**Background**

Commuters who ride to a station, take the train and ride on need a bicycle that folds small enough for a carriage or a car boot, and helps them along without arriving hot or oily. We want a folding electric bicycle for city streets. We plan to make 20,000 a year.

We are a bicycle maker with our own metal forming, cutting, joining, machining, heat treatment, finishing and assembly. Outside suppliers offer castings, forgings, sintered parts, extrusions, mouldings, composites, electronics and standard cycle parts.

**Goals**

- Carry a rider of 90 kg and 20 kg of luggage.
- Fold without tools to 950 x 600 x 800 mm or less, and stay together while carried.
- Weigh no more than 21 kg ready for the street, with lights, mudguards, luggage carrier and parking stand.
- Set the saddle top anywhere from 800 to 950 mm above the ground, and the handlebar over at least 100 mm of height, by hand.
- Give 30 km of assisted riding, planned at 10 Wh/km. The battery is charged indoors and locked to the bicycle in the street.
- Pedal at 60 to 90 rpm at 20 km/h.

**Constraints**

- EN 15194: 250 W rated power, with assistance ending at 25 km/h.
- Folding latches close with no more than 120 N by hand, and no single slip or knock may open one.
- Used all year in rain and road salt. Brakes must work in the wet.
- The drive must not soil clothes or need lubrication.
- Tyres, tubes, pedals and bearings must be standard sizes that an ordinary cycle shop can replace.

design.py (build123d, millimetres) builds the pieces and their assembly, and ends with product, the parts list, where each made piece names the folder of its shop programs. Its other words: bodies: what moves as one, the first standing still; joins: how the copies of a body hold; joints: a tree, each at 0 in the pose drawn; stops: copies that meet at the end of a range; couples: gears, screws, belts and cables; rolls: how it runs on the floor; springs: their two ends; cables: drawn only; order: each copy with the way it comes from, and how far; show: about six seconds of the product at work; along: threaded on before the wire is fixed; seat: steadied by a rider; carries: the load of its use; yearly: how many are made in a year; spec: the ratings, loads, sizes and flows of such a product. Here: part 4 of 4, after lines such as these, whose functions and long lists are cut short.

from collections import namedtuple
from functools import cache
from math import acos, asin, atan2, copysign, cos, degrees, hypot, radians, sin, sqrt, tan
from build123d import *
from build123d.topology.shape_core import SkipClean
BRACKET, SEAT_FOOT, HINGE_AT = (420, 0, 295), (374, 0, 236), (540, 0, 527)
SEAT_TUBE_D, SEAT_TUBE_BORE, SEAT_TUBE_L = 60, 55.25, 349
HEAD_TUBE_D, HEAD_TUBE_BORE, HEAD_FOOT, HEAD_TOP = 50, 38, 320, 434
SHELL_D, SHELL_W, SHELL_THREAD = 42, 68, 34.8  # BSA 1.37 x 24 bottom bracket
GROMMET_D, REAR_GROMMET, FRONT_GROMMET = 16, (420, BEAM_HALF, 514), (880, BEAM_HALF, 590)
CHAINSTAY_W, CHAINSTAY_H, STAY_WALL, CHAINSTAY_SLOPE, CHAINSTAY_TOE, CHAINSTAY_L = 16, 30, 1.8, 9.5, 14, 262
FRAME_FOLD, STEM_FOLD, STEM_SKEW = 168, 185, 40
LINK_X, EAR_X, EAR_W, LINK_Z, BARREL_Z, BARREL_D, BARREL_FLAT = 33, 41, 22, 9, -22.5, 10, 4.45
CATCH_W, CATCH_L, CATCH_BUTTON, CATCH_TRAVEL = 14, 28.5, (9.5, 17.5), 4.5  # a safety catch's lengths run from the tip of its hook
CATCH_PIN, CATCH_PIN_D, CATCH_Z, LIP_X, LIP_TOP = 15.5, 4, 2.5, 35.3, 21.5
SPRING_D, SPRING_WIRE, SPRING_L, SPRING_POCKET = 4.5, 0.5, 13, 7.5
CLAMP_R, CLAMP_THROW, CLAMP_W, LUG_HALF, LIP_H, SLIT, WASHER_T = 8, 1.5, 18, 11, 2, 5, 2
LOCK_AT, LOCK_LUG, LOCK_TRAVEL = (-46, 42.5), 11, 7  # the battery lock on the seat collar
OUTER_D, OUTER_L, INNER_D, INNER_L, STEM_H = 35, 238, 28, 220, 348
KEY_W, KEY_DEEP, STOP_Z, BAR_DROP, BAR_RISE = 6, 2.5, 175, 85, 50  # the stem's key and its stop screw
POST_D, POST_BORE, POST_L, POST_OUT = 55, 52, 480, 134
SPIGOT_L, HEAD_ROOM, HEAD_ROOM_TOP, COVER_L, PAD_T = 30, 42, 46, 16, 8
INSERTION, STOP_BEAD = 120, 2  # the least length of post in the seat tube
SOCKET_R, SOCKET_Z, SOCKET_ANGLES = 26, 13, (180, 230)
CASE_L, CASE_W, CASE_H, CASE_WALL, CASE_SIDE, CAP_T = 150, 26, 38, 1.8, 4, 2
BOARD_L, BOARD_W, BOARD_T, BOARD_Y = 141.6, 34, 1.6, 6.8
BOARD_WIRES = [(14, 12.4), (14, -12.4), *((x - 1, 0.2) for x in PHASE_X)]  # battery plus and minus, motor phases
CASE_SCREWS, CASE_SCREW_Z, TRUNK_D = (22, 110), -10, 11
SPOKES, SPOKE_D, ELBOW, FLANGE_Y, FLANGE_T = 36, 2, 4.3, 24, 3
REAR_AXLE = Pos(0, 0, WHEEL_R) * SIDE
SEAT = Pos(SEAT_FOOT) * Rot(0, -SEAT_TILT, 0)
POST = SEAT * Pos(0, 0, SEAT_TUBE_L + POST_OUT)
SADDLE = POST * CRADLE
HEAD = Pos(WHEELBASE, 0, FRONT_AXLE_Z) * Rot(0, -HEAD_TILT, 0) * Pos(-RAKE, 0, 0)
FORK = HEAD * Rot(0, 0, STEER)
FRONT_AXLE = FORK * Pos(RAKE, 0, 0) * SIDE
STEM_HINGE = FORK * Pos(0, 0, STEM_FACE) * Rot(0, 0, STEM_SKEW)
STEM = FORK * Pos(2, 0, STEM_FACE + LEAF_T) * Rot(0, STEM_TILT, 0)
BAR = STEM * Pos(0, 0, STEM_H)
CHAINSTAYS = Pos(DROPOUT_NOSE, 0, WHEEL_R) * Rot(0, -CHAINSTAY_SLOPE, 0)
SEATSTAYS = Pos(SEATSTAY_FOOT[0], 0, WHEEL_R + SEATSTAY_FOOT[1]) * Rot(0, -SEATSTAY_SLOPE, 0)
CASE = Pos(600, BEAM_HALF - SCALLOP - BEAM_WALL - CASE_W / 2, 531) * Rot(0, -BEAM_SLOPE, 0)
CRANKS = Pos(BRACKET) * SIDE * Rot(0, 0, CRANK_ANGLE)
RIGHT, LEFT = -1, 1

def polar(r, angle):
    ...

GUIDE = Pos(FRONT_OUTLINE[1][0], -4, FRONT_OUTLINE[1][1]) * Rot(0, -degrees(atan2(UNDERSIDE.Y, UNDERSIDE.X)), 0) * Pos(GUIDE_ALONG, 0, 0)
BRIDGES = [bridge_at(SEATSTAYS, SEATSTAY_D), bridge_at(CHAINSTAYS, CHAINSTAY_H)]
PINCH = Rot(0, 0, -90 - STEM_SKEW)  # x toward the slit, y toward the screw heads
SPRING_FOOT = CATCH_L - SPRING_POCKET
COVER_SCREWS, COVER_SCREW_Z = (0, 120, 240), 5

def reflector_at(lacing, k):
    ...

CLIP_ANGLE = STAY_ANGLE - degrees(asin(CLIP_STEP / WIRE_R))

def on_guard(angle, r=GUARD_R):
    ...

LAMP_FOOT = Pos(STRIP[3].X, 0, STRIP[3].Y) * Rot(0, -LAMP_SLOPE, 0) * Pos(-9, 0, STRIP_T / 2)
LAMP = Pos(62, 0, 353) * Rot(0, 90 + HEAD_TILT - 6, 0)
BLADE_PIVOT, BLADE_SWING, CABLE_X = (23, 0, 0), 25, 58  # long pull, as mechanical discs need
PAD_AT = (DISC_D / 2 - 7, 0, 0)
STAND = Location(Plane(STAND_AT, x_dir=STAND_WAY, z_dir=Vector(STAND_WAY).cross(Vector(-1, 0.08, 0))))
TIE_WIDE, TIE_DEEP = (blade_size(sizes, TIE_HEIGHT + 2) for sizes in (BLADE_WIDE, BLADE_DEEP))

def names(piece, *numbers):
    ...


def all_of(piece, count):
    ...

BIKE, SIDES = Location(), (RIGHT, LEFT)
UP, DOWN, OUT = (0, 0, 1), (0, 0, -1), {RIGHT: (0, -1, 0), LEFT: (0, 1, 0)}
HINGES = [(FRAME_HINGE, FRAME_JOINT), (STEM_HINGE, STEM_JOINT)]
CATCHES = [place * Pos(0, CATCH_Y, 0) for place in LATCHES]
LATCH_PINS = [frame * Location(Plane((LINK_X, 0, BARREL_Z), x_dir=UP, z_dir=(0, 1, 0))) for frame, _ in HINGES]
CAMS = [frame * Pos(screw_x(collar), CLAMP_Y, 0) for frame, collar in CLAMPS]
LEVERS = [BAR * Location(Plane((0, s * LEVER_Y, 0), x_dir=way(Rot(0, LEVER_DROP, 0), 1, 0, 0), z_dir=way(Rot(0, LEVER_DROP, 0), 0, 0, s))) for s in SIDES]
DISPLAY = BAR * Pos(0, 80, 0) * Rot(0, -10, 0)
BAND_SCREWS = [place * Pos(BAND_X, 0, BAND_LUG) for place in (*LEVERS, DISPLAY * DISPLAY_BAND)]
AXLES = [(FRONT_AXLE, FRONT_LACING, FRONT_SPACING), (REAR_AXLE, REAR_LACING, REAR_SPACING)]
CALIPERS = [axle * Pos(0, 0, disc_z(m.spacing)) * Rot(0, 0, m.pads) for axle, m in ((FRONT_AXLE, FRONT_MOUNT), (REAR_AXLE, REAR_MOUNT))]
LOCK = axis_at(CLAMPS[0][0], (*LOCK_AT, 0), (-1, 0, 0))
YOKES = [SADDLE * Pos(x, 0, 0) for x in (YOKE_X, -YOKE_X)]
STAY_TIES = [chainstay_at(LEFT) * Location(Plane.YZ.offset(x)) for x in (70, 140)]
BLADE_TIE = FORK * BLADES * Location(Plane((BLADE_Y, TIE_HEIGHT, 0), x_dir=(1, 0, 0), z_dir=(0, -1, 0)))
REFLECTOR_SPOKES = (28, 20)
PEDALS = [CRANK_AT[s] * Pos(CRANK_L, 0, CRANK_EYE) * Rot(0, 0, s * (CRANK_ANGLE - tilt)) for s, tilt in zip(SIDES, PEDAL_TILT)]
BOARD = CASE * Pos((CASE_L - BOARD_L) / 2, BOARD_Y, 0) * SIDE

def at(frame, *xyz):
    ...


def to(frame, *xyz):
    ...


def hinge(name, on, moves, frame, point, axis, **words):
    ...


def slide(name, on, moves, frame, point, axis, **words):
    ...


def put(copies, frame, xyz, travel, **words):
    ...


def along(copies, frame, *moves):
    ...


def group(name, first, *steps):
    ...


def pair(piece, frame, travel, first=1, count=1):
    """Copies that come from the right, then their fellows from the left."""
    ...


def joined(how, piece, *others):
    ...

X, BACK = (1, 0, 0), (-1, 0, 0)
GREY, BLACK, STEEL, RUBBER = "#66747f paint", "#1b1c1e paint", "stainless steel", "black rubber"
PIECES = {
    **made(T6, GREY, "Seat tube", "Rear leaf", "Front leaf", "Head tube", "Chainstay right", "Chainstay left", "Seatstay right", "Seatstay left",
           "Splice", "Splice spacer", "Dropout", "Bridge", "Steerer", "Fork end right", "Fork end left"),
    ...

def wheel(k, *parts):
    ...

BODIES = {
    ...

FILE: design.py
    "fork": ["Steerer-1", "Compression ring-1", "Blade tie-1", "Stem strap-1", "Fork shell front-1", "Fork shell back-1", "Fork end right-1", "Fork end left-1", *all_of("Headset inner ring", 2),
             "Headset cover-1", "Stem base-1", *all_of("Pinch screw", 2), "Top cap-1", "Preload screw-1", "Stem pin-1", "Pin screw, thread lock-2", "Front axle-1",
             *all_of("Front washer", 2), *all_of("Front nut", 2), "Front caliper-1", *all_of("Caliper screw, thread lock", 2), "Front mudguard-1", "Front guard stay-1", "Stay clip-1",
             "Clip rivet-1", "Stay screw, thread lock-1", "Striker, thread lock-1", "Lamp bracket-1", "Bracket rivet-1", "Crown bolt-1", "Crown nut-1", "Headlamp-1", "Headlamp lens-1", "Front reflector-1", "Lock washer-1", "Lamp screw-1"],
    "stem": ["Stem leaf-1", "Outer stem-1", "Stop screw, thread lock-1", "Stem bush-1", "Stem collar-1", "Cam barrel-2", "Cam washer-2", "Clamp stud, thread lock-1", "Clamp knob-1"],
    "stem link": ["Link screw, thread lock-2", "Latch barrel-2", "Cam barrel-5"], "stem latch": ["Latch lever-2", "Catch pin-2", "Catch spring-2"], "stem catch": ["Safety catch-2"],

    "handlebar": ["Inner stem-1", "Bar clamp-1", "Handlebar-1", "Bar sleeve-1", "Cam barrel-3", "Cam washer-3", "Clamp screw, thread lock-2", *all_of("Grip", 2), *all_of("Brake lever body", 2),
                  "Throttle-1", "Display-1", "Display glass-1", *all_of("Band screw", 3)],
    "battery lock": ["Lock bolt-1"], "seat cam": ["Seat cam lever-1"], "stem cam": ["Stem cam lever-1"], "bar cam": ["Stem cam lever-2"],
    "rear brake": ["Brake lever blade-1"], "front brake": ["Brake lever blade-2"], "front caliper": ["Caliper arm-1"], "rear caliper": ["Caliper arm-2"],
    "seatpost": ["Post tube-1", "Post head-1", "Post cover-1", "Vent-1", "Post seal-1", *all_of("Cover screw, thread lock", 3), "Cell pack-1", *all_of("Pack pad", 2), *all_of("Socket", 2),
                 "Saddle-1", "Saddle cradle-1", *all_of("Rail yoke", 2), *all_of("Rail washer", 2), *all_of("Rail bolt, thread lock", 2),
                 "Tail lamp-1", "Tail lens-1", "Tail lamp screw-1", "Tail lamp nut-1"],
    "front wheel": wheel(1, "Front rim-1", "Front hub-1", *all_of("Front spoke", SPOKES)),
    "rear wheel": wheel(2, "Rear rim-1", "Motor shell-1", "Rear pulley-1", "Lockring-1", *all_of("Rear spoke", SPOKES)),
    "cranks": ["Spindle-1", "Crank right-1", "Crank left-1", *all_of("Crank bolt", 2), "Front pulley-1", *all_of("Pulley screw", 5), *all_of("Pulley nut", 5),
               "Pedal spindle right-1", "Pedal spindle left-1"],
    "right pedal": ["Pedal-1", *names("Pedal reflector", 1, 2)], "left pedal": ["Pedal-2", *names("Pedal reflector", 3, 4)],
    "stand": ["Stand leg-1"],
}

JOINS = [  # every weld is a TIG weld
    *joined("weld", "Seat tube-1", "Rear beam right-1", "Rear beam left-1", "Chainstay right-1", "Chainstay left-1", "Seatstay right-1", "Seatstay left-1"),
    *joined("weld", "Rear beam right-1", "Rear beam left-1", "Bracket shell-1", "Rear leaf-1"), *joined("weld", "Rear beam left-1", "Bracket shell-1", "Rear leaf-1"),
    *joined("weld", "Seatstay right-1", "Splice-1", "Bridge-1"), *joined("weld", "Seatstay left-1", "Splice-2", "Bridge-1"),
    *joined("weld", "Chainstay right-1", "Dropout-1", "Bridge-2"), *joined("weld", "Chainstay left-1", "Dropout-2", "Bridge-2"),
    *joined("weld", "Front beam right-1", "Front beam left-1", "Front leaf-1", "Head tube-1"), *joined("weld", "Front beam left-1", "Front leaf-1", "Head tube-1"),
    *joined("weld", "Fork shell front-1", "Fork shell back-1", "Steerer-1", "Fork end right-1", "Fork end left-1"),
    *joined("weld", "Fork shell back-1", "Steerer-1", "Fork end right-1", "Fork end left-1"),
    *joined("weld", "Outer stem-1", "Stem leaf-1"), *joined("weld", "Inner stem-1", "Bar clamp-1"),
    *joined("weld", "Rack rear leg-1", "Rack loop-1", "Rack deck-1", "Rack front leg-1", *all_of("Rack rail", 2), *names("Rack tab", 1, 2)),
    *joined("weld", "Rack front leg-1", "Rack loop-1", "Rack deck-1", *all_of("Rack rail", 2), *all_of("Rack strut", 2)),
    *joined("weld", "Rack strut-1", "Rack tab-3"), *joined("weld", "Rack strut-2", "Rack tab-4"),
    *joined("press", "Front leaf-1", *all_of("Hinge bush", 2)), *joined("press", "Stem leaf-1", "Stem bush-1"),
    *joined("press", "Rear leaf-1", "Frame pin-1"), *joined("press", "Stem base-1", "Stem pin-1"),
    *(join for k in (1, 2) for join in joined("press", f"Latch lever-{k}", f"Catch pin-{k}")),
    *joined("press", "Spindle-1", "Crank right-1", "Crank left-1"), *joined("press", "Handlebar-1", *all_of("Grip", 2)), *joined("press", "Controller case-1", *all_of("Case plug", 2)),
    *joined("glue", "Handlebar-1", "Bar sleeve-1"), *joined("clamp", "Bar sleeve-1", "Bar clamp-1"), *joined("clamp", "Handlebar-1", *all_of("Brake lever body", 2), "Throttle-1", "Display-1"),
    *joined("clamp", "Steerer-1", "Stem base-1", "Compression ring-1"), *joined("clamp", "Seat tube-1", "Seat collar-1"), *joined("clamp", "Outer stem-1", "Stem collar-1"),
    *joined("clamp", "Spoke reflector-1", f"Front spoke-{REFLECTOR_SPOKES[0] + 1}"), *joined("clamp", "Spoke reflector-2", f"Rear spoke-{REFLECTOR_SPOKES[1] + 1}"),
    *joined("snap", "Grommet-1", "Rear beam left-1"), *joined("snap", "Grommet-2", "Front beam left-1"),
    *joined("glue", "Post tube-1", "Post head-1"), *joined("glue", "Gap filler-1", "Controller board-1", "Controller case-1"),
    *joined("tie", "Chainstay left-1", *all_of("Stay tie", 2)), *joined("tie", "Fork shell front-1", "Blade tie-1", "Stem strap-1"),
]

LATCH_OPEN, LINK_OPEN, CAM_OPEN, STAND_UP = 165, 40, 120, 90
CRANKS_PARKED = 120  # the left pedal then lies clear of the folded front half


def folding(k, part, fixed, moving, angle, link, latch, seat_leaf, link_leaf, **after):
    """Slide the catch, open the lever, swing the link out of its slot, and the hinge is free."""
    (frame, joint), lever = HINGES[k - 1], f"Latch lever-{k}"
    opened = {f"{part} latch": LATCH_OPEN, f"{part} link": LINK_OPEN}
    return [hinge(f"{part} fold", fixed, moving, frame, (-joint.pin, 0, 0), OUT[RIGHT], range=[0, angle], after={**after, **opened}, holds_by=[lever, seat_leaf], lifted=True),
            hinge(f"{part} link", moving, f"{part} link", frame, (LINK_X, 0, LINK_Z), OUT[RIGHT], range=[0, link], after={f"{part} latch": LATCH_OPEN}, holds_by="hand"),
            hinge(f"{part} latch", f"{part} link", f"{part} latch", frame, (LINK_X, 0, BARREL_Z), OUT[LEFT], range=[0, latch], after={f"{part} catch": CATCH_TRAVEL},
                  holds_by=[f"Safety catch-{k}", link_leaf]),
            slide(f"{part} catch", f"{part} latch", f"{part} catch", CATCHES[k - 1], (0, CATCH_PIN, CATCH_Z), (0, 1, 0), range=[0, CATCH_TRAVEL])]


def cam_clamp(k, name, on, lever, angle=180, **words):
    return hinge(name, on, name, CAMS[k - 1], (0, 0, 0), DOWN, range=[0, angle], holds_by=[lever, f"Cam washer-{k}"], **words)


JOINTS = [
    *folding(1, "frame", "frame", "front frame", FRAME_FOLD, 112, 178.4, "Rear leaf-1", "Front leaf-1", stand=STAND_UP, cranks=CRANKS_PARKED),
    hinge("steer", "front frame", "fork", HEAD, (0, 0, HEAD_FOOT), UP, range=[-139, 115], holds_by="hand", lifted=True),
    *folding(2, "stem", "fork", "stem", STEM_FOLD, 112, 175.4, "Stem base-1", "Stem leaf-1"),
    slide("bar height", "stem", "handlebar", STEM, (0, 0, OUTER_L), UP, range=[-BAR_DROP, BAR_RISE], after={"stem cam": CAM_OPEN}, holds_by=["Outer stem-1", "Inner stem-1"]),
    slide("saddle height", "frame", "seatpost", SEAT, (0, 0, SEAT_TUBE_L), UP, range=[LIP_H - POST_OUT, POST_L - POST_OUT - INSERTION], comes_out=True,
          after={"seat cam": CAM_OPEN}, holds_by=["Seat tube-1", "Post tube-1"]),
    slide("battery lock", "frame", "battery lock", LOCK, (0, 0, 0), UP, range=[0, LOCK_TRAVEL], holds_by=["Lock bolt-1", "Lock body, thread lock-1"]),
    cam_clamp(1, "seat cam", "frame", "Seat cam lever-1", 167, after={"battery lock": LOCK_TRAVEL}),
    cam_clamp(2, "stem cam", "stem", "Stem cam lever-1"), cam_clamp(3, "bar cam", "handlebar", "Stem cam lever-2"),
    *(hinge(name, "handlebar", name, place, BLADE_PIVOT, UP, range=[0, BLADE_SWING], holds_by="hand") for name, place in zip(("rear brake", "front brake"), LEVERS)),  # the calipers' springs return them
    *(hinge(name, on, name, place, PAD_AT, DOWN, range=[0, BLADE_SWING]) for name, on, place in zip(("front caliper", "rear caliper"), ("fork", "frame"), CALIPERS)),
    hinge("front wheel", "fork", "front wheel", FRONT_AXLE, (0, 0, 0), DOWN),
    hinge("rear wheel", "frame", "rear wheel", REAR_AXLE, (0, 0, 0), DOWN),
    hinge("cranks", "frame", "cranks", CRANKS, (0, 0, 0), DOWN),
    *(hinge(name, "cranks", name, place, (0, 0, 50), UP) for name, place in zip(("right pedal", "left pedal"), PEDALS)),
    hinge("stand", "frame", "stand", STAND, (0, 0, 6), UP, range=[0, STAND_UP], holds_by=["Stand leg-1", "Stand bracket-1"], lifted=True),
]


def cable(d, *stations):
    """Each station: a body, a frame, a point and a heading."""
    return {"d": d, "finish": RUBBER, "through": [[body, at(frame, *point), to(frame, *heading)] for body, frame, point, heading in stations]}


LOOM = [("handlebar", (132, 755), (1, -1.5)), ("stem", (187, 655), (1, -2.2)), ("stem", (226, 545), (1, -6)), ("stem", (226, 470), (-1, -4)), ("fork", (184, 386), (-1, -1))]


def loom(y, count=5):
    return [(body, FORK, (x, y, z), (dx, 0, dz)) for body, (x, z), (dx, dz) in LOOM[:count]]


def brake_cable(name, lever, body, caliper, *stations):
    """From the lever's blade through both housing stops to the caliper's arm."""
    return cable(5, (f"{name} brake", lever, (CABLE_X, -5, 0), OUT[RIGHT]), ("handlebar", lever, (CABLE_X, -43, 0), OUT[RIGHT]), *stations,
                 (body, caliper, (108, -32, -22), OUT[LEFT]), (f"{name} caliper", caliper, (108, 0, -22), OUT[LEFT]))


def grommet(body, point, x, z, inward=True):
    return [(body, Pos(point), (x, y, z), OUT[RIGHT if inward else LEFT]) for y in (8, -7)[::1 if inward else -1]]


def helix(body, frame, r, pitch, turns):
    """Down the frame's z."""
    return [(body, frame, (*polar(r, a), -pitch * a / 360), (*polar(1, a + 90), -pitch / r / radians(360))) for a in range(0, 360 * turns + 1, 120)]


def spiral_wrap(body, point, heading):
    place = FORK * Location(Plane((point[0], 0, point[1]), z_dir=(-heading[0], 0, -heading[1])))
    return cable(3.5, *helix(body, place * Pos(0, 0, 20), 8, 6, 7))


BEHIND_HEAD = ("front frame", HEAD, (20, 50, 372), (-1, 0.1, 0.2))
SPLITTER = ("frame", BIKE, (400, 0, 490), BACK)  # in the rear beam, where the leads of battery, motor and pedal sensor join the trunk
CONDUIT = [("frame", BIKE, (385, 31, 375), (0.05, 0, 1)), ("frame", BIKE, (392, 31, 490), (0.1, 0, 1))]
UP_THE_BRACE = [*CONDUIT, *grommet("frame", REAR_GROMMET, 2, -2), SPLITTER]


def on_chainstay(y):
    """Forward through the ties, and on to the conduit, well inside the crank."""
    return [*(("frame", tie, (y, CHAINSTAY_H / 2 + 3, 0), UP) for tie in STAY_TIES), ("frame", BIKE, (270, 40 + y, 320), (1, -0.1, 0.5)),
            ("frame", BIKE, (330, 37 + y, 335), (1, 0, 0.2))]


def backward(stations):
    return [(body, frame, point, tuple(-c for c in heading)) for body, frame, point, heading in stations[::-1]]


def board_wire(d, x, y, z):
    """Out of the trunk, past the capacitors, down to a pad or plug."""
    beside = [("front frame", BOARD, (run, 9, 6 + x / 25), X) for run in (20, x - 10)] * (x > 30)
    return cable(d, ("front frame", BOARD, (0, copysign(3, y + 1), 6), (1, copysign(1, y + 1), 0)), *beside, ("front frame", BOARD, (x, y, z), DOWN))


FRONT_TRUNK = ("front frame", CASE, (CASE_L + 40, -2, 0), BACK)
PACK_TOP, PLUG = ("seatpost", POST, (0, 0, -SPIGOT_L - PAD_T), UP), (-SOCKET_R - 9, 0, SOCKET_Z)
CABLES = [
    brake_cable("front", LEVERS[1], "fork", CALIPERS[0], *loom(5), ("fork", FORK, (60, 48, 335), (-1, 0.5, -0.6)),
                ("fork", BLADE_TIE, (TIE_WIDE / 2 + 2.5, 0, 0), UP), ("fork", FORK, (10, 70, 145), (-0.3, -0.1, -1))),
    brake_cable("rear", LEVERS[0], "frame", CALIPERS[1], *loom(-5), BEHIND_HEAD, *grommet("front frame", FRONT_GROMMET, -3, 0),
                *(("front frame", CASE, (x, -17, 0), BACK) for x in (CASE_L + 20, -10)), ("front frame", Pos(HINGE_AT), (22, -8, 0), BACK), ("frame", Pos(HINGE_AT), (-30, -4, 0), BACK),
                *grommet("frame", REAR_GROMMET, 0, 3, False), *backward([*on_chainstay(-3), *CONDUIT])),
    cable(5, ("handlebar", DISPLAY, (20, -20, 20), (1, -1, -1)), *loom(0), BEHIND_HEAD, *grommet("front frame", FRONT_GROMMET, 3, 0), FRONT_TRUNK),
    cable(TRUNK_D, FRONT_TRUNK, ("front frame", CASE, (CASE_L, -2, 0), BACK), ("front frame", BOARD, (BOARD_L - 2, 0, 8), BACK)),
    cable(TRUNK_D, SPLITTER, ("frame", BIKE, (362, -8, 503), UP), ("frame", BIKE, (400, -12, 519), X),  # this loop gives the slack that folding takes
          ("frame", Pos(HINGE_AT), (-30, 4, 0), X), ("front frame", CASE, (0, -2, 0), X), ("front frame", BOARD, (10, 0, 6), X)),
    *(board_wire(3, *pad, BOARD_T) for pad in BOARD_WIRES), board_wire(3, BOARD_L - 11.6, 0, 9),
    cable(3, ("handlebar", BAR, (0, -149, -17), (0, 1, -0.3)), ("handlebar", BAR, (0, -110, -22), OUT[LEFT]), ("handlebar", BAR, (25, -30, -28), (0.6, 1, -0.6)), *loom(0, 1)),
    *(cable(3, ("handlebar", lever, (34, -20, 0), OUT[RIGHT]), *loom(0, 1)) for lever in LEVERS),  # the brakes cut the motor off
    cable(3, ("fork", FORK * LAMP, (0, 0, -27), (0, 1, -1)), ("front frame", HEAD, (0, 34, 330), BACK), ("front frame", HEAD, (-28, 18, 326), (-0.7, -1, 0)), ("front frame", GUIDE, (10, 4.5, -4), BACK),
          ("front frame", GUIDE, (-8, 32, 10), (0.2, 0, 1)), *grommet("front frame", FRONT_GROMMET, 0, -3), FRONT_TRUNK),
    *(spiral_wrap(*LOOM[k]) for k in (0, 1, 2, 4)),
    cable(16, ("stem", FORK, (196, 0, 636), (1, 0, -2.4)), ("stem", FORK, (210, 0, 602), (1, 0, -2.6))),  # the sleeve over the loom's plugs
    cable(12, *CONDUIT), cable(3, *helix("frame", Pos(392, 31, 490) * Rot(0, 3.5, 0), 6, 5, 22)),
    *(cable(4, PACK_TOP, ("seatpost", POST, (*polar(SOCKET_R - 6, a), SOCKET_Z), (*polar(1, a), 0))) for a in SOCKET_ANGLES),
    cable(3, ("seatpost", POST, PLUG, (-1, 0, 0.5)), ("seatpost", POST, (-48, 0, 44), UP)),
    cable(5, ("seatpost", POST, PLUG, BACK), ("seatpost", POST, (-26, 26, -25), DOWN), ("frame", SEAT, (-28, 26, 405), (-0.3, -0.3, -1)),
          *helix("frame", SEAT * Pos(-52, 0, 385), 9, 12, 10), ("frame", BIKE, (300, 42, 500), (1, 0.3, 0.2)),
          *grommet("frame", REAR_GROMMET, -2, -2), SPLITTER),
    cable(6, ("frame", REAR_AXLE, (0, 0, -91), (0.3, 0, -1)), ("frame", BIKE, (45, 94, 268), X), ("frame", BIKE, (110, 88, 276), (1, -0.4, 0.1)), *on_chainstay(3), *UP_THE_BRACE),
    cable(3, ("frame", Pos(BRACKET), (0, SHELL_W / 2 + 1.5, 20), UP), UP_THE_BRACE[0]),  # pedal sensor
]


def laced(name, k, hub, axle_piece, rim, spoke, *extras):
    axle, lacing, _ = AXLES[k - 1]
    return group(name, [hub, axle_piece], put(rim, axle, UP, 100),
                 {"put": all_of(spoke, SPOKES), "in_place": "threaded"},
                 *({"put": [f"{piece}-{k}"], "in_place": "opened"} for piece in ("Rim tape", "Tyre")),
                 put(f"Spoke reflector-{k}", axle * reflector_at(lacing, REFLECTOR_SPOKES[k - 1]), DOWN, 60),
                 put(f"Brake disc-{k}", axle, DOWN, 50), put(names("Disc screw, thread lock", *range(6 * k - 5, 6 * k + 1)), axle, DOWN, 50), *extras)


def latch_steps(k):
    place = LATCH_PINS[k - 1]
    return [put(f"Pin screw, thread lock-{k}", place, OUT[RIGHT], 15), put(f"Cam barrel-{k + 3}", place, UP, 45),
            group(f"catch {k}", f"Safety catch-{k}", put(f"Catch spring-{k}", place, X, 15)), along(f"@catch {k}", place, (5, 0, 0), (0, 30, 0)),
            along(f"Latch lever-{k}", place, (-2, 0, 0), (0, 40, 0)), put(f"Catch pin-{k}", place, UP, 35),
            put(f"Latch barrel-{k}", place, UP, 35), put(f"Link screw, thread lock-{k}", place, BACK, 45)]


def yoke_steps(k):
    """A yoke goes in lengthwise between the rails, and is turned across them."""
    place = YOKES[k - 1]
    return [group(f"yoke {k}", f"Rail yoke-{k}", put(f"Rail washer-{k}", place, UP, 10), put(f"Rail bolt, thread lock-{k}", place, UP, 45)),
            put(f"@yoke {k}", place, DOWN, 30, turn={"at": at(place, 0, 0, 0), "axis": to(place, *UP), "angle": 90})]


def cam_steps(k, lever, *screw):
    cam = CAMS[k - 1]
    return [*screw, put(f"Cam washer-{k}", cam, OUT[LEFT], 40), group(f"cam {k}", lever, put(f"Cam barrel-{k}", cam, UP, 25)), put(f"@cam {k}", cam, OUT[LEFT], 60)]


def guard_steps(name, k, guard, stay):
    place = AXLES[k - 1][0] * on_guard(CLIP_ANGLE)
    return group(name, guard, put(stay, place, UP, 300), put(f"Stay clip-{k}", place, UP, 20), put(f"Clip rivet-{k}", place, UP, 20))


ORDER = [
    {"put": ["Seat tube-1"]},
    group("rear beam", "Rear beam right-1", put("Rear beam left-1", BIKE, OUT[LEFT], 40), put("Bracket shell-1", BIKE, OUT[LEFT], 80), put("Rear leaf-1", BIKE, X, 40)),
    put("@rear beam", SEAT, X, 60),
    put(["Chainstay right-1", "Chainstay left-1", "Seatstay right-1", "Seatstay left-1"], SEAT, BACK, 60),
    put(all_of("Splice", 2), SEATSTAYS, BACK, 30), *pair("Dropout", BIKE, 40),

    put("Bridge-1", SEATSTAYS, UP, 20), along("Bridge-2", CHAINSTAYS, (0, 0, 10), (0, 150, 0)),
    group("brake plate", "Axle plate left-1", put(["Rear caliper-1", "Caliper arm-2"], BIKE, OUT[RIGHT], 30), put(all_of("Sunk caliper screw, thread lock", 2), BIKE, OUT[LEFT], 30)),
    put("Axle plate right-1", BIKE, DOWN, 130), along("@brake plate", BIKE, (0, -20, 0), (0, 0, -170)), *pair("Plate screw, thread lock", BIKE, 30, count=2),
    put(all_of("Tension screw, thread lock", 2), BIKE, X, 30),
    group("front frame", "Front beam right-1", put("Front beam left-1", BIKE, OUT[LEFT], 40), put("Front leaf-1", BIKE, BACK, 40), put("Head tube-1", HEAD, X, 60),
          put("Hinge bush-1", BIKE, UP, 50), put("Hinge bush-2", BIKE, DOWN, 50),
          group("controller", "Controller case-1", put("Controller board-1", CASE, X, 160), {"put": ["Gap filler-1"], "in_place": "poured"},
                put("Case plug-1", CASE, BACK, 15), put("Case plug-2", CASE, X, 15)),
          along("@controller", CASE, (0, -4, 0), (0, 0, 4), (-240, 0, 0)), put(all_of("Case screw, thread lock", 2), BIKE, OUT[LEFT], 20),
          put("Cable guide-1", GUIDE, DOWN, 15), put("Guide screw-1", GUIDE, DOWN, 20),
          put(["Headset outer ring-1", "Headset inner ring-1"], HEAD, DOWN, 20), put(["Headset outer ring-2", "Headset inner ring-2"], HEAD, UP, 20)),
    put("@front frame", BIKE, X, 60), put(all_of("Grommet", 2), BIKE, OUT[LEFT], 15), put("Frame pin-1", BIKE, UP, 100), *latch_steps(1),
    group("fork", "Steerer-1", put("Fork shell front-1", FORK, X, 60), put("Fork shell back-1", FORK, BACK, 60),
          put(["Fork end right-1", "Fork end left-1"], FORK, (-0.5, 0, -1), 100)),
    put("@fork", FORK, DOWN, 180), put("Compression ring-1", FORK, UP, 50), put("Headset cover-1", FORK, UP, 50), put("Stem base-1", FORK, UP, 50),

    put("Top cap-1", FORK, UP, 30), put("Preload screw-1", FORK, UP, 50), put(all_of("Pinch screw", 2), STEM_HINGE * PINCH, OUT[LEFT], 50),
    group("stem", "Stem leaf-1", put("Outer stem-1", STEM, UP, 30), put("Stem bush-1", STEM_HINGE, OUT[LEFT], 50)),
    put("@stem", FORK, UP, 40), put("Stem pin-1", STEM_HINGE, OUT[LEFT], 60), *latch_steps(2),
    put("Stem collar-1", STEM, UP, 40), *cam_steps(2, "Stem cam lever-1", put("Clamp stud, thread lock-1", CAMS[1], OUT[RIGHT], 60), put("Clamp knob-1", CAMS[1], OUT[RIGHT], 40)),
    group("inner stem", "Inner stem-1", put("Bar clamp-1", STEM, UP, 30)), put("@inner stem", STEM, UP, 150), put("Stop screw, thread lock-1", STEM, BACK, 20),
    group("handlebar", "Handlebar-1", put("Bar sleeve-1", BAR, OUT[LEFT], 370)), put("@handlebar", BAR, OUT[LEFT], 330),
    *cam_steps(3, "Stem cam lever-2", put("Clamp screw, thread lock-2", CAMS[2], OUT[RIGHT], 50)),
    put(["Display-1", "Display glass-1"], BAR, OUT[LEFT], 260),
    *(put([f"Brake lever body-{k}", f"Brake lever blade-{k}"], BAR, OUT[s], 220) for k, s in zip((1, 2), SIDES)),
    *(put(f"Band screw-{k}", place, UP, 20) for k, place in enumerate(BAND_SCREWS, 1)),
    put("Throttle-1", BAR, OUT[RIGHT], 170), *pair("Grip", BAR, 130),
    guard_steps("front guard", 1, "Front mudguard-1", "Front guard stay-1"), put("@front guard", FORK, (-1, 0, -0.6), 400),
    put("Lamp bracket-1", FORK, (1, 0, 0.2), 80), put("Bracket rivet-1", FORK, DOWN, 20), put("Crown bolt-1", FORK, X, 70), put("Crown nut-1", FORK, BACK, 25),
    put("Stay screw, thread lock-1", FORK, OUT[RIGHT], 20), put("Striker, thread lock-1", FORK, OUT[LEFT], 20),
    put(["Headlamp-1", "Headlamp lens-1", "Front reflector-1"], FORK, (1, 0, 0.8), 90), *(put(copy, FORK * LAMP_FOOT, DOWN, 15) for copy in ("Lock washer-1", "Lamp screw-1")),
    guard_steps("rear guard", 2, "Rear mudguard-1", "Rear guard stay-1"), put("@rear guard", BIKE, (-1, 0, 0.4), 600),
    *(put(f"Guard screw, thread lock-{k + 1}", place, X, 20) for k, place in enumerate(BRIDGES)), *pair("Stay screw, thread lock", BIKE, 20, 2),
    put(["Front caliper-1", "Caliper arm-1"], CALIPERS[0], UP, 30), put(all_of("Caliper screw, thread lock", 2), FORK, OUT[LEFT], 30),
    laced("front wheel", 1, "Front hub-1", "Front axle-1", "Front rim-1", "Front spoke"), put("@front wheel", FORK, DOWN, 400), *pair("Front washer", FORK, 30), *pair("Front nut", FORK, 30),
    laced("rear wheel", 2, "Motor shell-1", "Motor axle-1", "Rear rim-1", "Rear spoke", put("Rear pulley-1", REAR_AXLE, UP, 50), put("Lockring-1", REAR_AXLE, UP, 40)),
    put("@rear wheel", BIKE, DOWN, 400), *pair("Rear washer", BIKE, 30),
    put("Rear nut right-1", BIKE, OUT[RIGHT], 30), put("Rear nut left-1", BIKE, OUT[LEFT], 30),
    put(["Spindle-1", "Bracket cup right-1"], BIKE, OUT[RIGHT], 110), put("Bracket cup left-1", BIKE, OUT[LEFT], 70),
    group("crankset", "Crank right-1", put("Front pulley-1", BIKE, OUT[LEFT], 40), put(all_of("Pulley screw", 5), BIKE, OUT[RIGHT], 30), put(all_of("Pulley nut", 5), BIKE, OUT[LEFT], 20)),
    put("@crankset", BIKE, OUT[RIGHT], 60), put("Crank left-1", BIKE, OUT[LEFT], 40), *pair("Crank bolt", BIKE, 40),
    {"put": ["Belt-1"], "in_place": "threaded"},  # through the open splice, and over the flanges with the axle plates slid forward
    put("Splice spacer-1", SEATSTAYS, UP, 25), put(all_of("Spacer screw, thread lock", 2), BIKE, OUT[RIGHT], 35), put(all_of("Splice screw, thread lock", 2), BIKE, OUT[LEFT], 30),
    {"put": [*all_of("Stay tie", 2), "Blade tie-1", "Stem strap-1"], "in_place": "tied"},
    *(put([f"Pedal spindle {name}-1", *BODIES[f"{name} pedal"]], BIKE, OUT[s], 30) for name, s in zip(("right", "left"), SIDES)),
    group("rack", "Rack rear leg-1", put("Rack front leg-1", BIKE, X, 100), put(["Rack loop-1", "Rack deck-1"], BIKE, UP, 30), *pair("Rack rail", BIKE, 30),
          put(all_of("Rack strut", 2), BIKE, (1, 0, -1), 60), *pair("Rack tab", BIKE, 30), *pair("Rack tab", BIKE, 30, 3)),
    put("@rack", BIKE, (-0.4, 0, 1), 300), *pair("Rack screw, thread lock", BIKE, 25), *pair("Rack screw, thread lock", BIKE, 25, 3),
    put(["Stand bracket-1", "Stand leg-1"], BIKE, OUT[LEFT], 40), put("Keeper magnet-1", BIKE, OUT[LEFT], 40), put(all_of("Stand screw, thread lock", 2), BIKE, OUT[LEFT], 30),
    put("Seat collar-1", SEAT, UP, 40), *cam_steps(1, "Seat cam lever-1", put("Clamp screw, thread lock-1", CAMS[0], OUT[RIGHT], 50)),
    put(["Lock body, thread lock-1", "Lock bolt-1"], LOCK, UP, 30),
    group("battery", "Post tube-1", put("Post head-1", POST, UP, 50),
          *(put(f"Socket-{k + 1}", POST, (*polar(1, a), 0), 20) for k, a in enumerate(SOCKET_ANGLES)),
          *(put(copy, POST, DOWN, POST_L) for copy in ("Pack pad-2", "Cell pack-1", "Pack pad-1")),
          group("cover", "Post cover-1", put("Post seal-1", POST, UP, 20), put("Vent-1", POST, DOWN, 20)), put("@cover", POST, DOWN, 30),
          *(put(f"Cover screw, thread lock-{k + 1}", POST, (*polar(1, a), 0), 15) for k, a in enumerate(COVER_SCREWS)),
          put(["Tail lamp-1", "Tail lens-1"], POST, BACK, 60), put("Tail lamp screw-1", POST, OUT[RIGHT], 70), put("Tail lamp nut-1", POST, OUT[LEFT], 30),
          put("Saddle cradle-1", SADDLE, UP, 20), group("saddle", "Saddle-1", *yoke_steps(1), *yoke_steps(2)), put("@saddle", SADDLE, UP, 60)),
    put("@battery", SEAT, UP, 380),
]

CABLE_RATIO = (CABLE_X - BLADE_PIVOT[0]) / (108 - PAD_AT[0])

product = {
    "name": "Folding electric bicycle", "yearly": 20000,
    "pieces": PIECES, "bodies": BODIES, "joins": JOINS, "joints": JOINTS, "cables": CABLES, "order": ORDER,
    "stops": [{"joint": "frame fold", "at": 0, "between": ["Front leaf-1", "Rear leaf-1"]}, {"joint": "stem fold", "at": 0, "between": ["Stem leaf-1", "Stem base-1"]},
              {"joint": "frame fold", "at": FRAME_FOLD, "between": ["Striker, thread lock-1", "Keeper magnet-1"]},
              *({"joint": "bar height", "at": end, "between": ["Inner stem-1", "Stop screw, thread lock-1"]} for end in (-BAR_DROP, BAR_RISE)),
              {"joint": "saddle height", "at": LIP_H - POST_OUT, "between": ["Post head-1", "Seat collar-1"]}],
    "springs": [{"copy": f"Catch spring-{k}", "from": [f"{part} catch", at(place, 0, SPRING_FOOT, CATCH_Z)], "to": [f"{part} latch", at(place, 0, SPRING_FOOT + SPRING_L, CATCH_Z)]}
                for k, part, place in zip((1, 2), ("frame", "stem"), CATCHES)],
    "couples": [{"follows": "rear wheel", "drive": "cranks", "between": ["Rear pulley-1", "Front pulley-1"], "belt": "Belt-1"},  # through the hub's freewheel, and the motor drives the wheel too
                {"follows": "front caliper", "drive": "front brake", "ratio": CABLE_RATIO, "cable": True},
                {"follows": "rear caliper", "drive": "rear brake", "ratio": CABLE_RATIO, "cable": True}],
    "rolls": {"along": to(BIKE, *X), "wheels": [["front wheel", "Tyre-1"], ["rear wheel", "Tyre-2"]], "driven_by": "rear wheel"},
    "seat": "Saddle-1",
    "carries": [{"on": ["Saddle-1"], "newtons": 1000}, {"on": ["Rack loop-1", "Rack deck-1"], "newtons": 250}],
    "show": [{"light": True, "move": {"stand": STAND_UP}, "seconds": 0.5}, {"move": {"cranks": CRANKS_PARKED}, "seconds": 2, "steady": True},
             {"move": {"frame catch": CATCH_TRAVEL, "stem catch": CATCH_TRAVEL}, "seconds": 0.3}, {"move": {"frame latch": LATCH_OPEN, "stem latch": LATCH_OPEN}, "seconds": 0.6},
             {"move": {"frame link": LINK_OPEN, "stem link": LINK_OPEN, "frame catch": 0, "stem catch": 0}, "seconds": 0.4},
             {"move": {"stem fold": STEM_FOLD}, "seconds": 1.2}, {"move": {"frame fold": FRAME_FOLD}, "seconds": 1.5}],
    "spec": {"volts": 36, "watts": 250, "use": "bicycle, outdoor", "grams": 19000, "size": [1600, 580, 1100]},
}
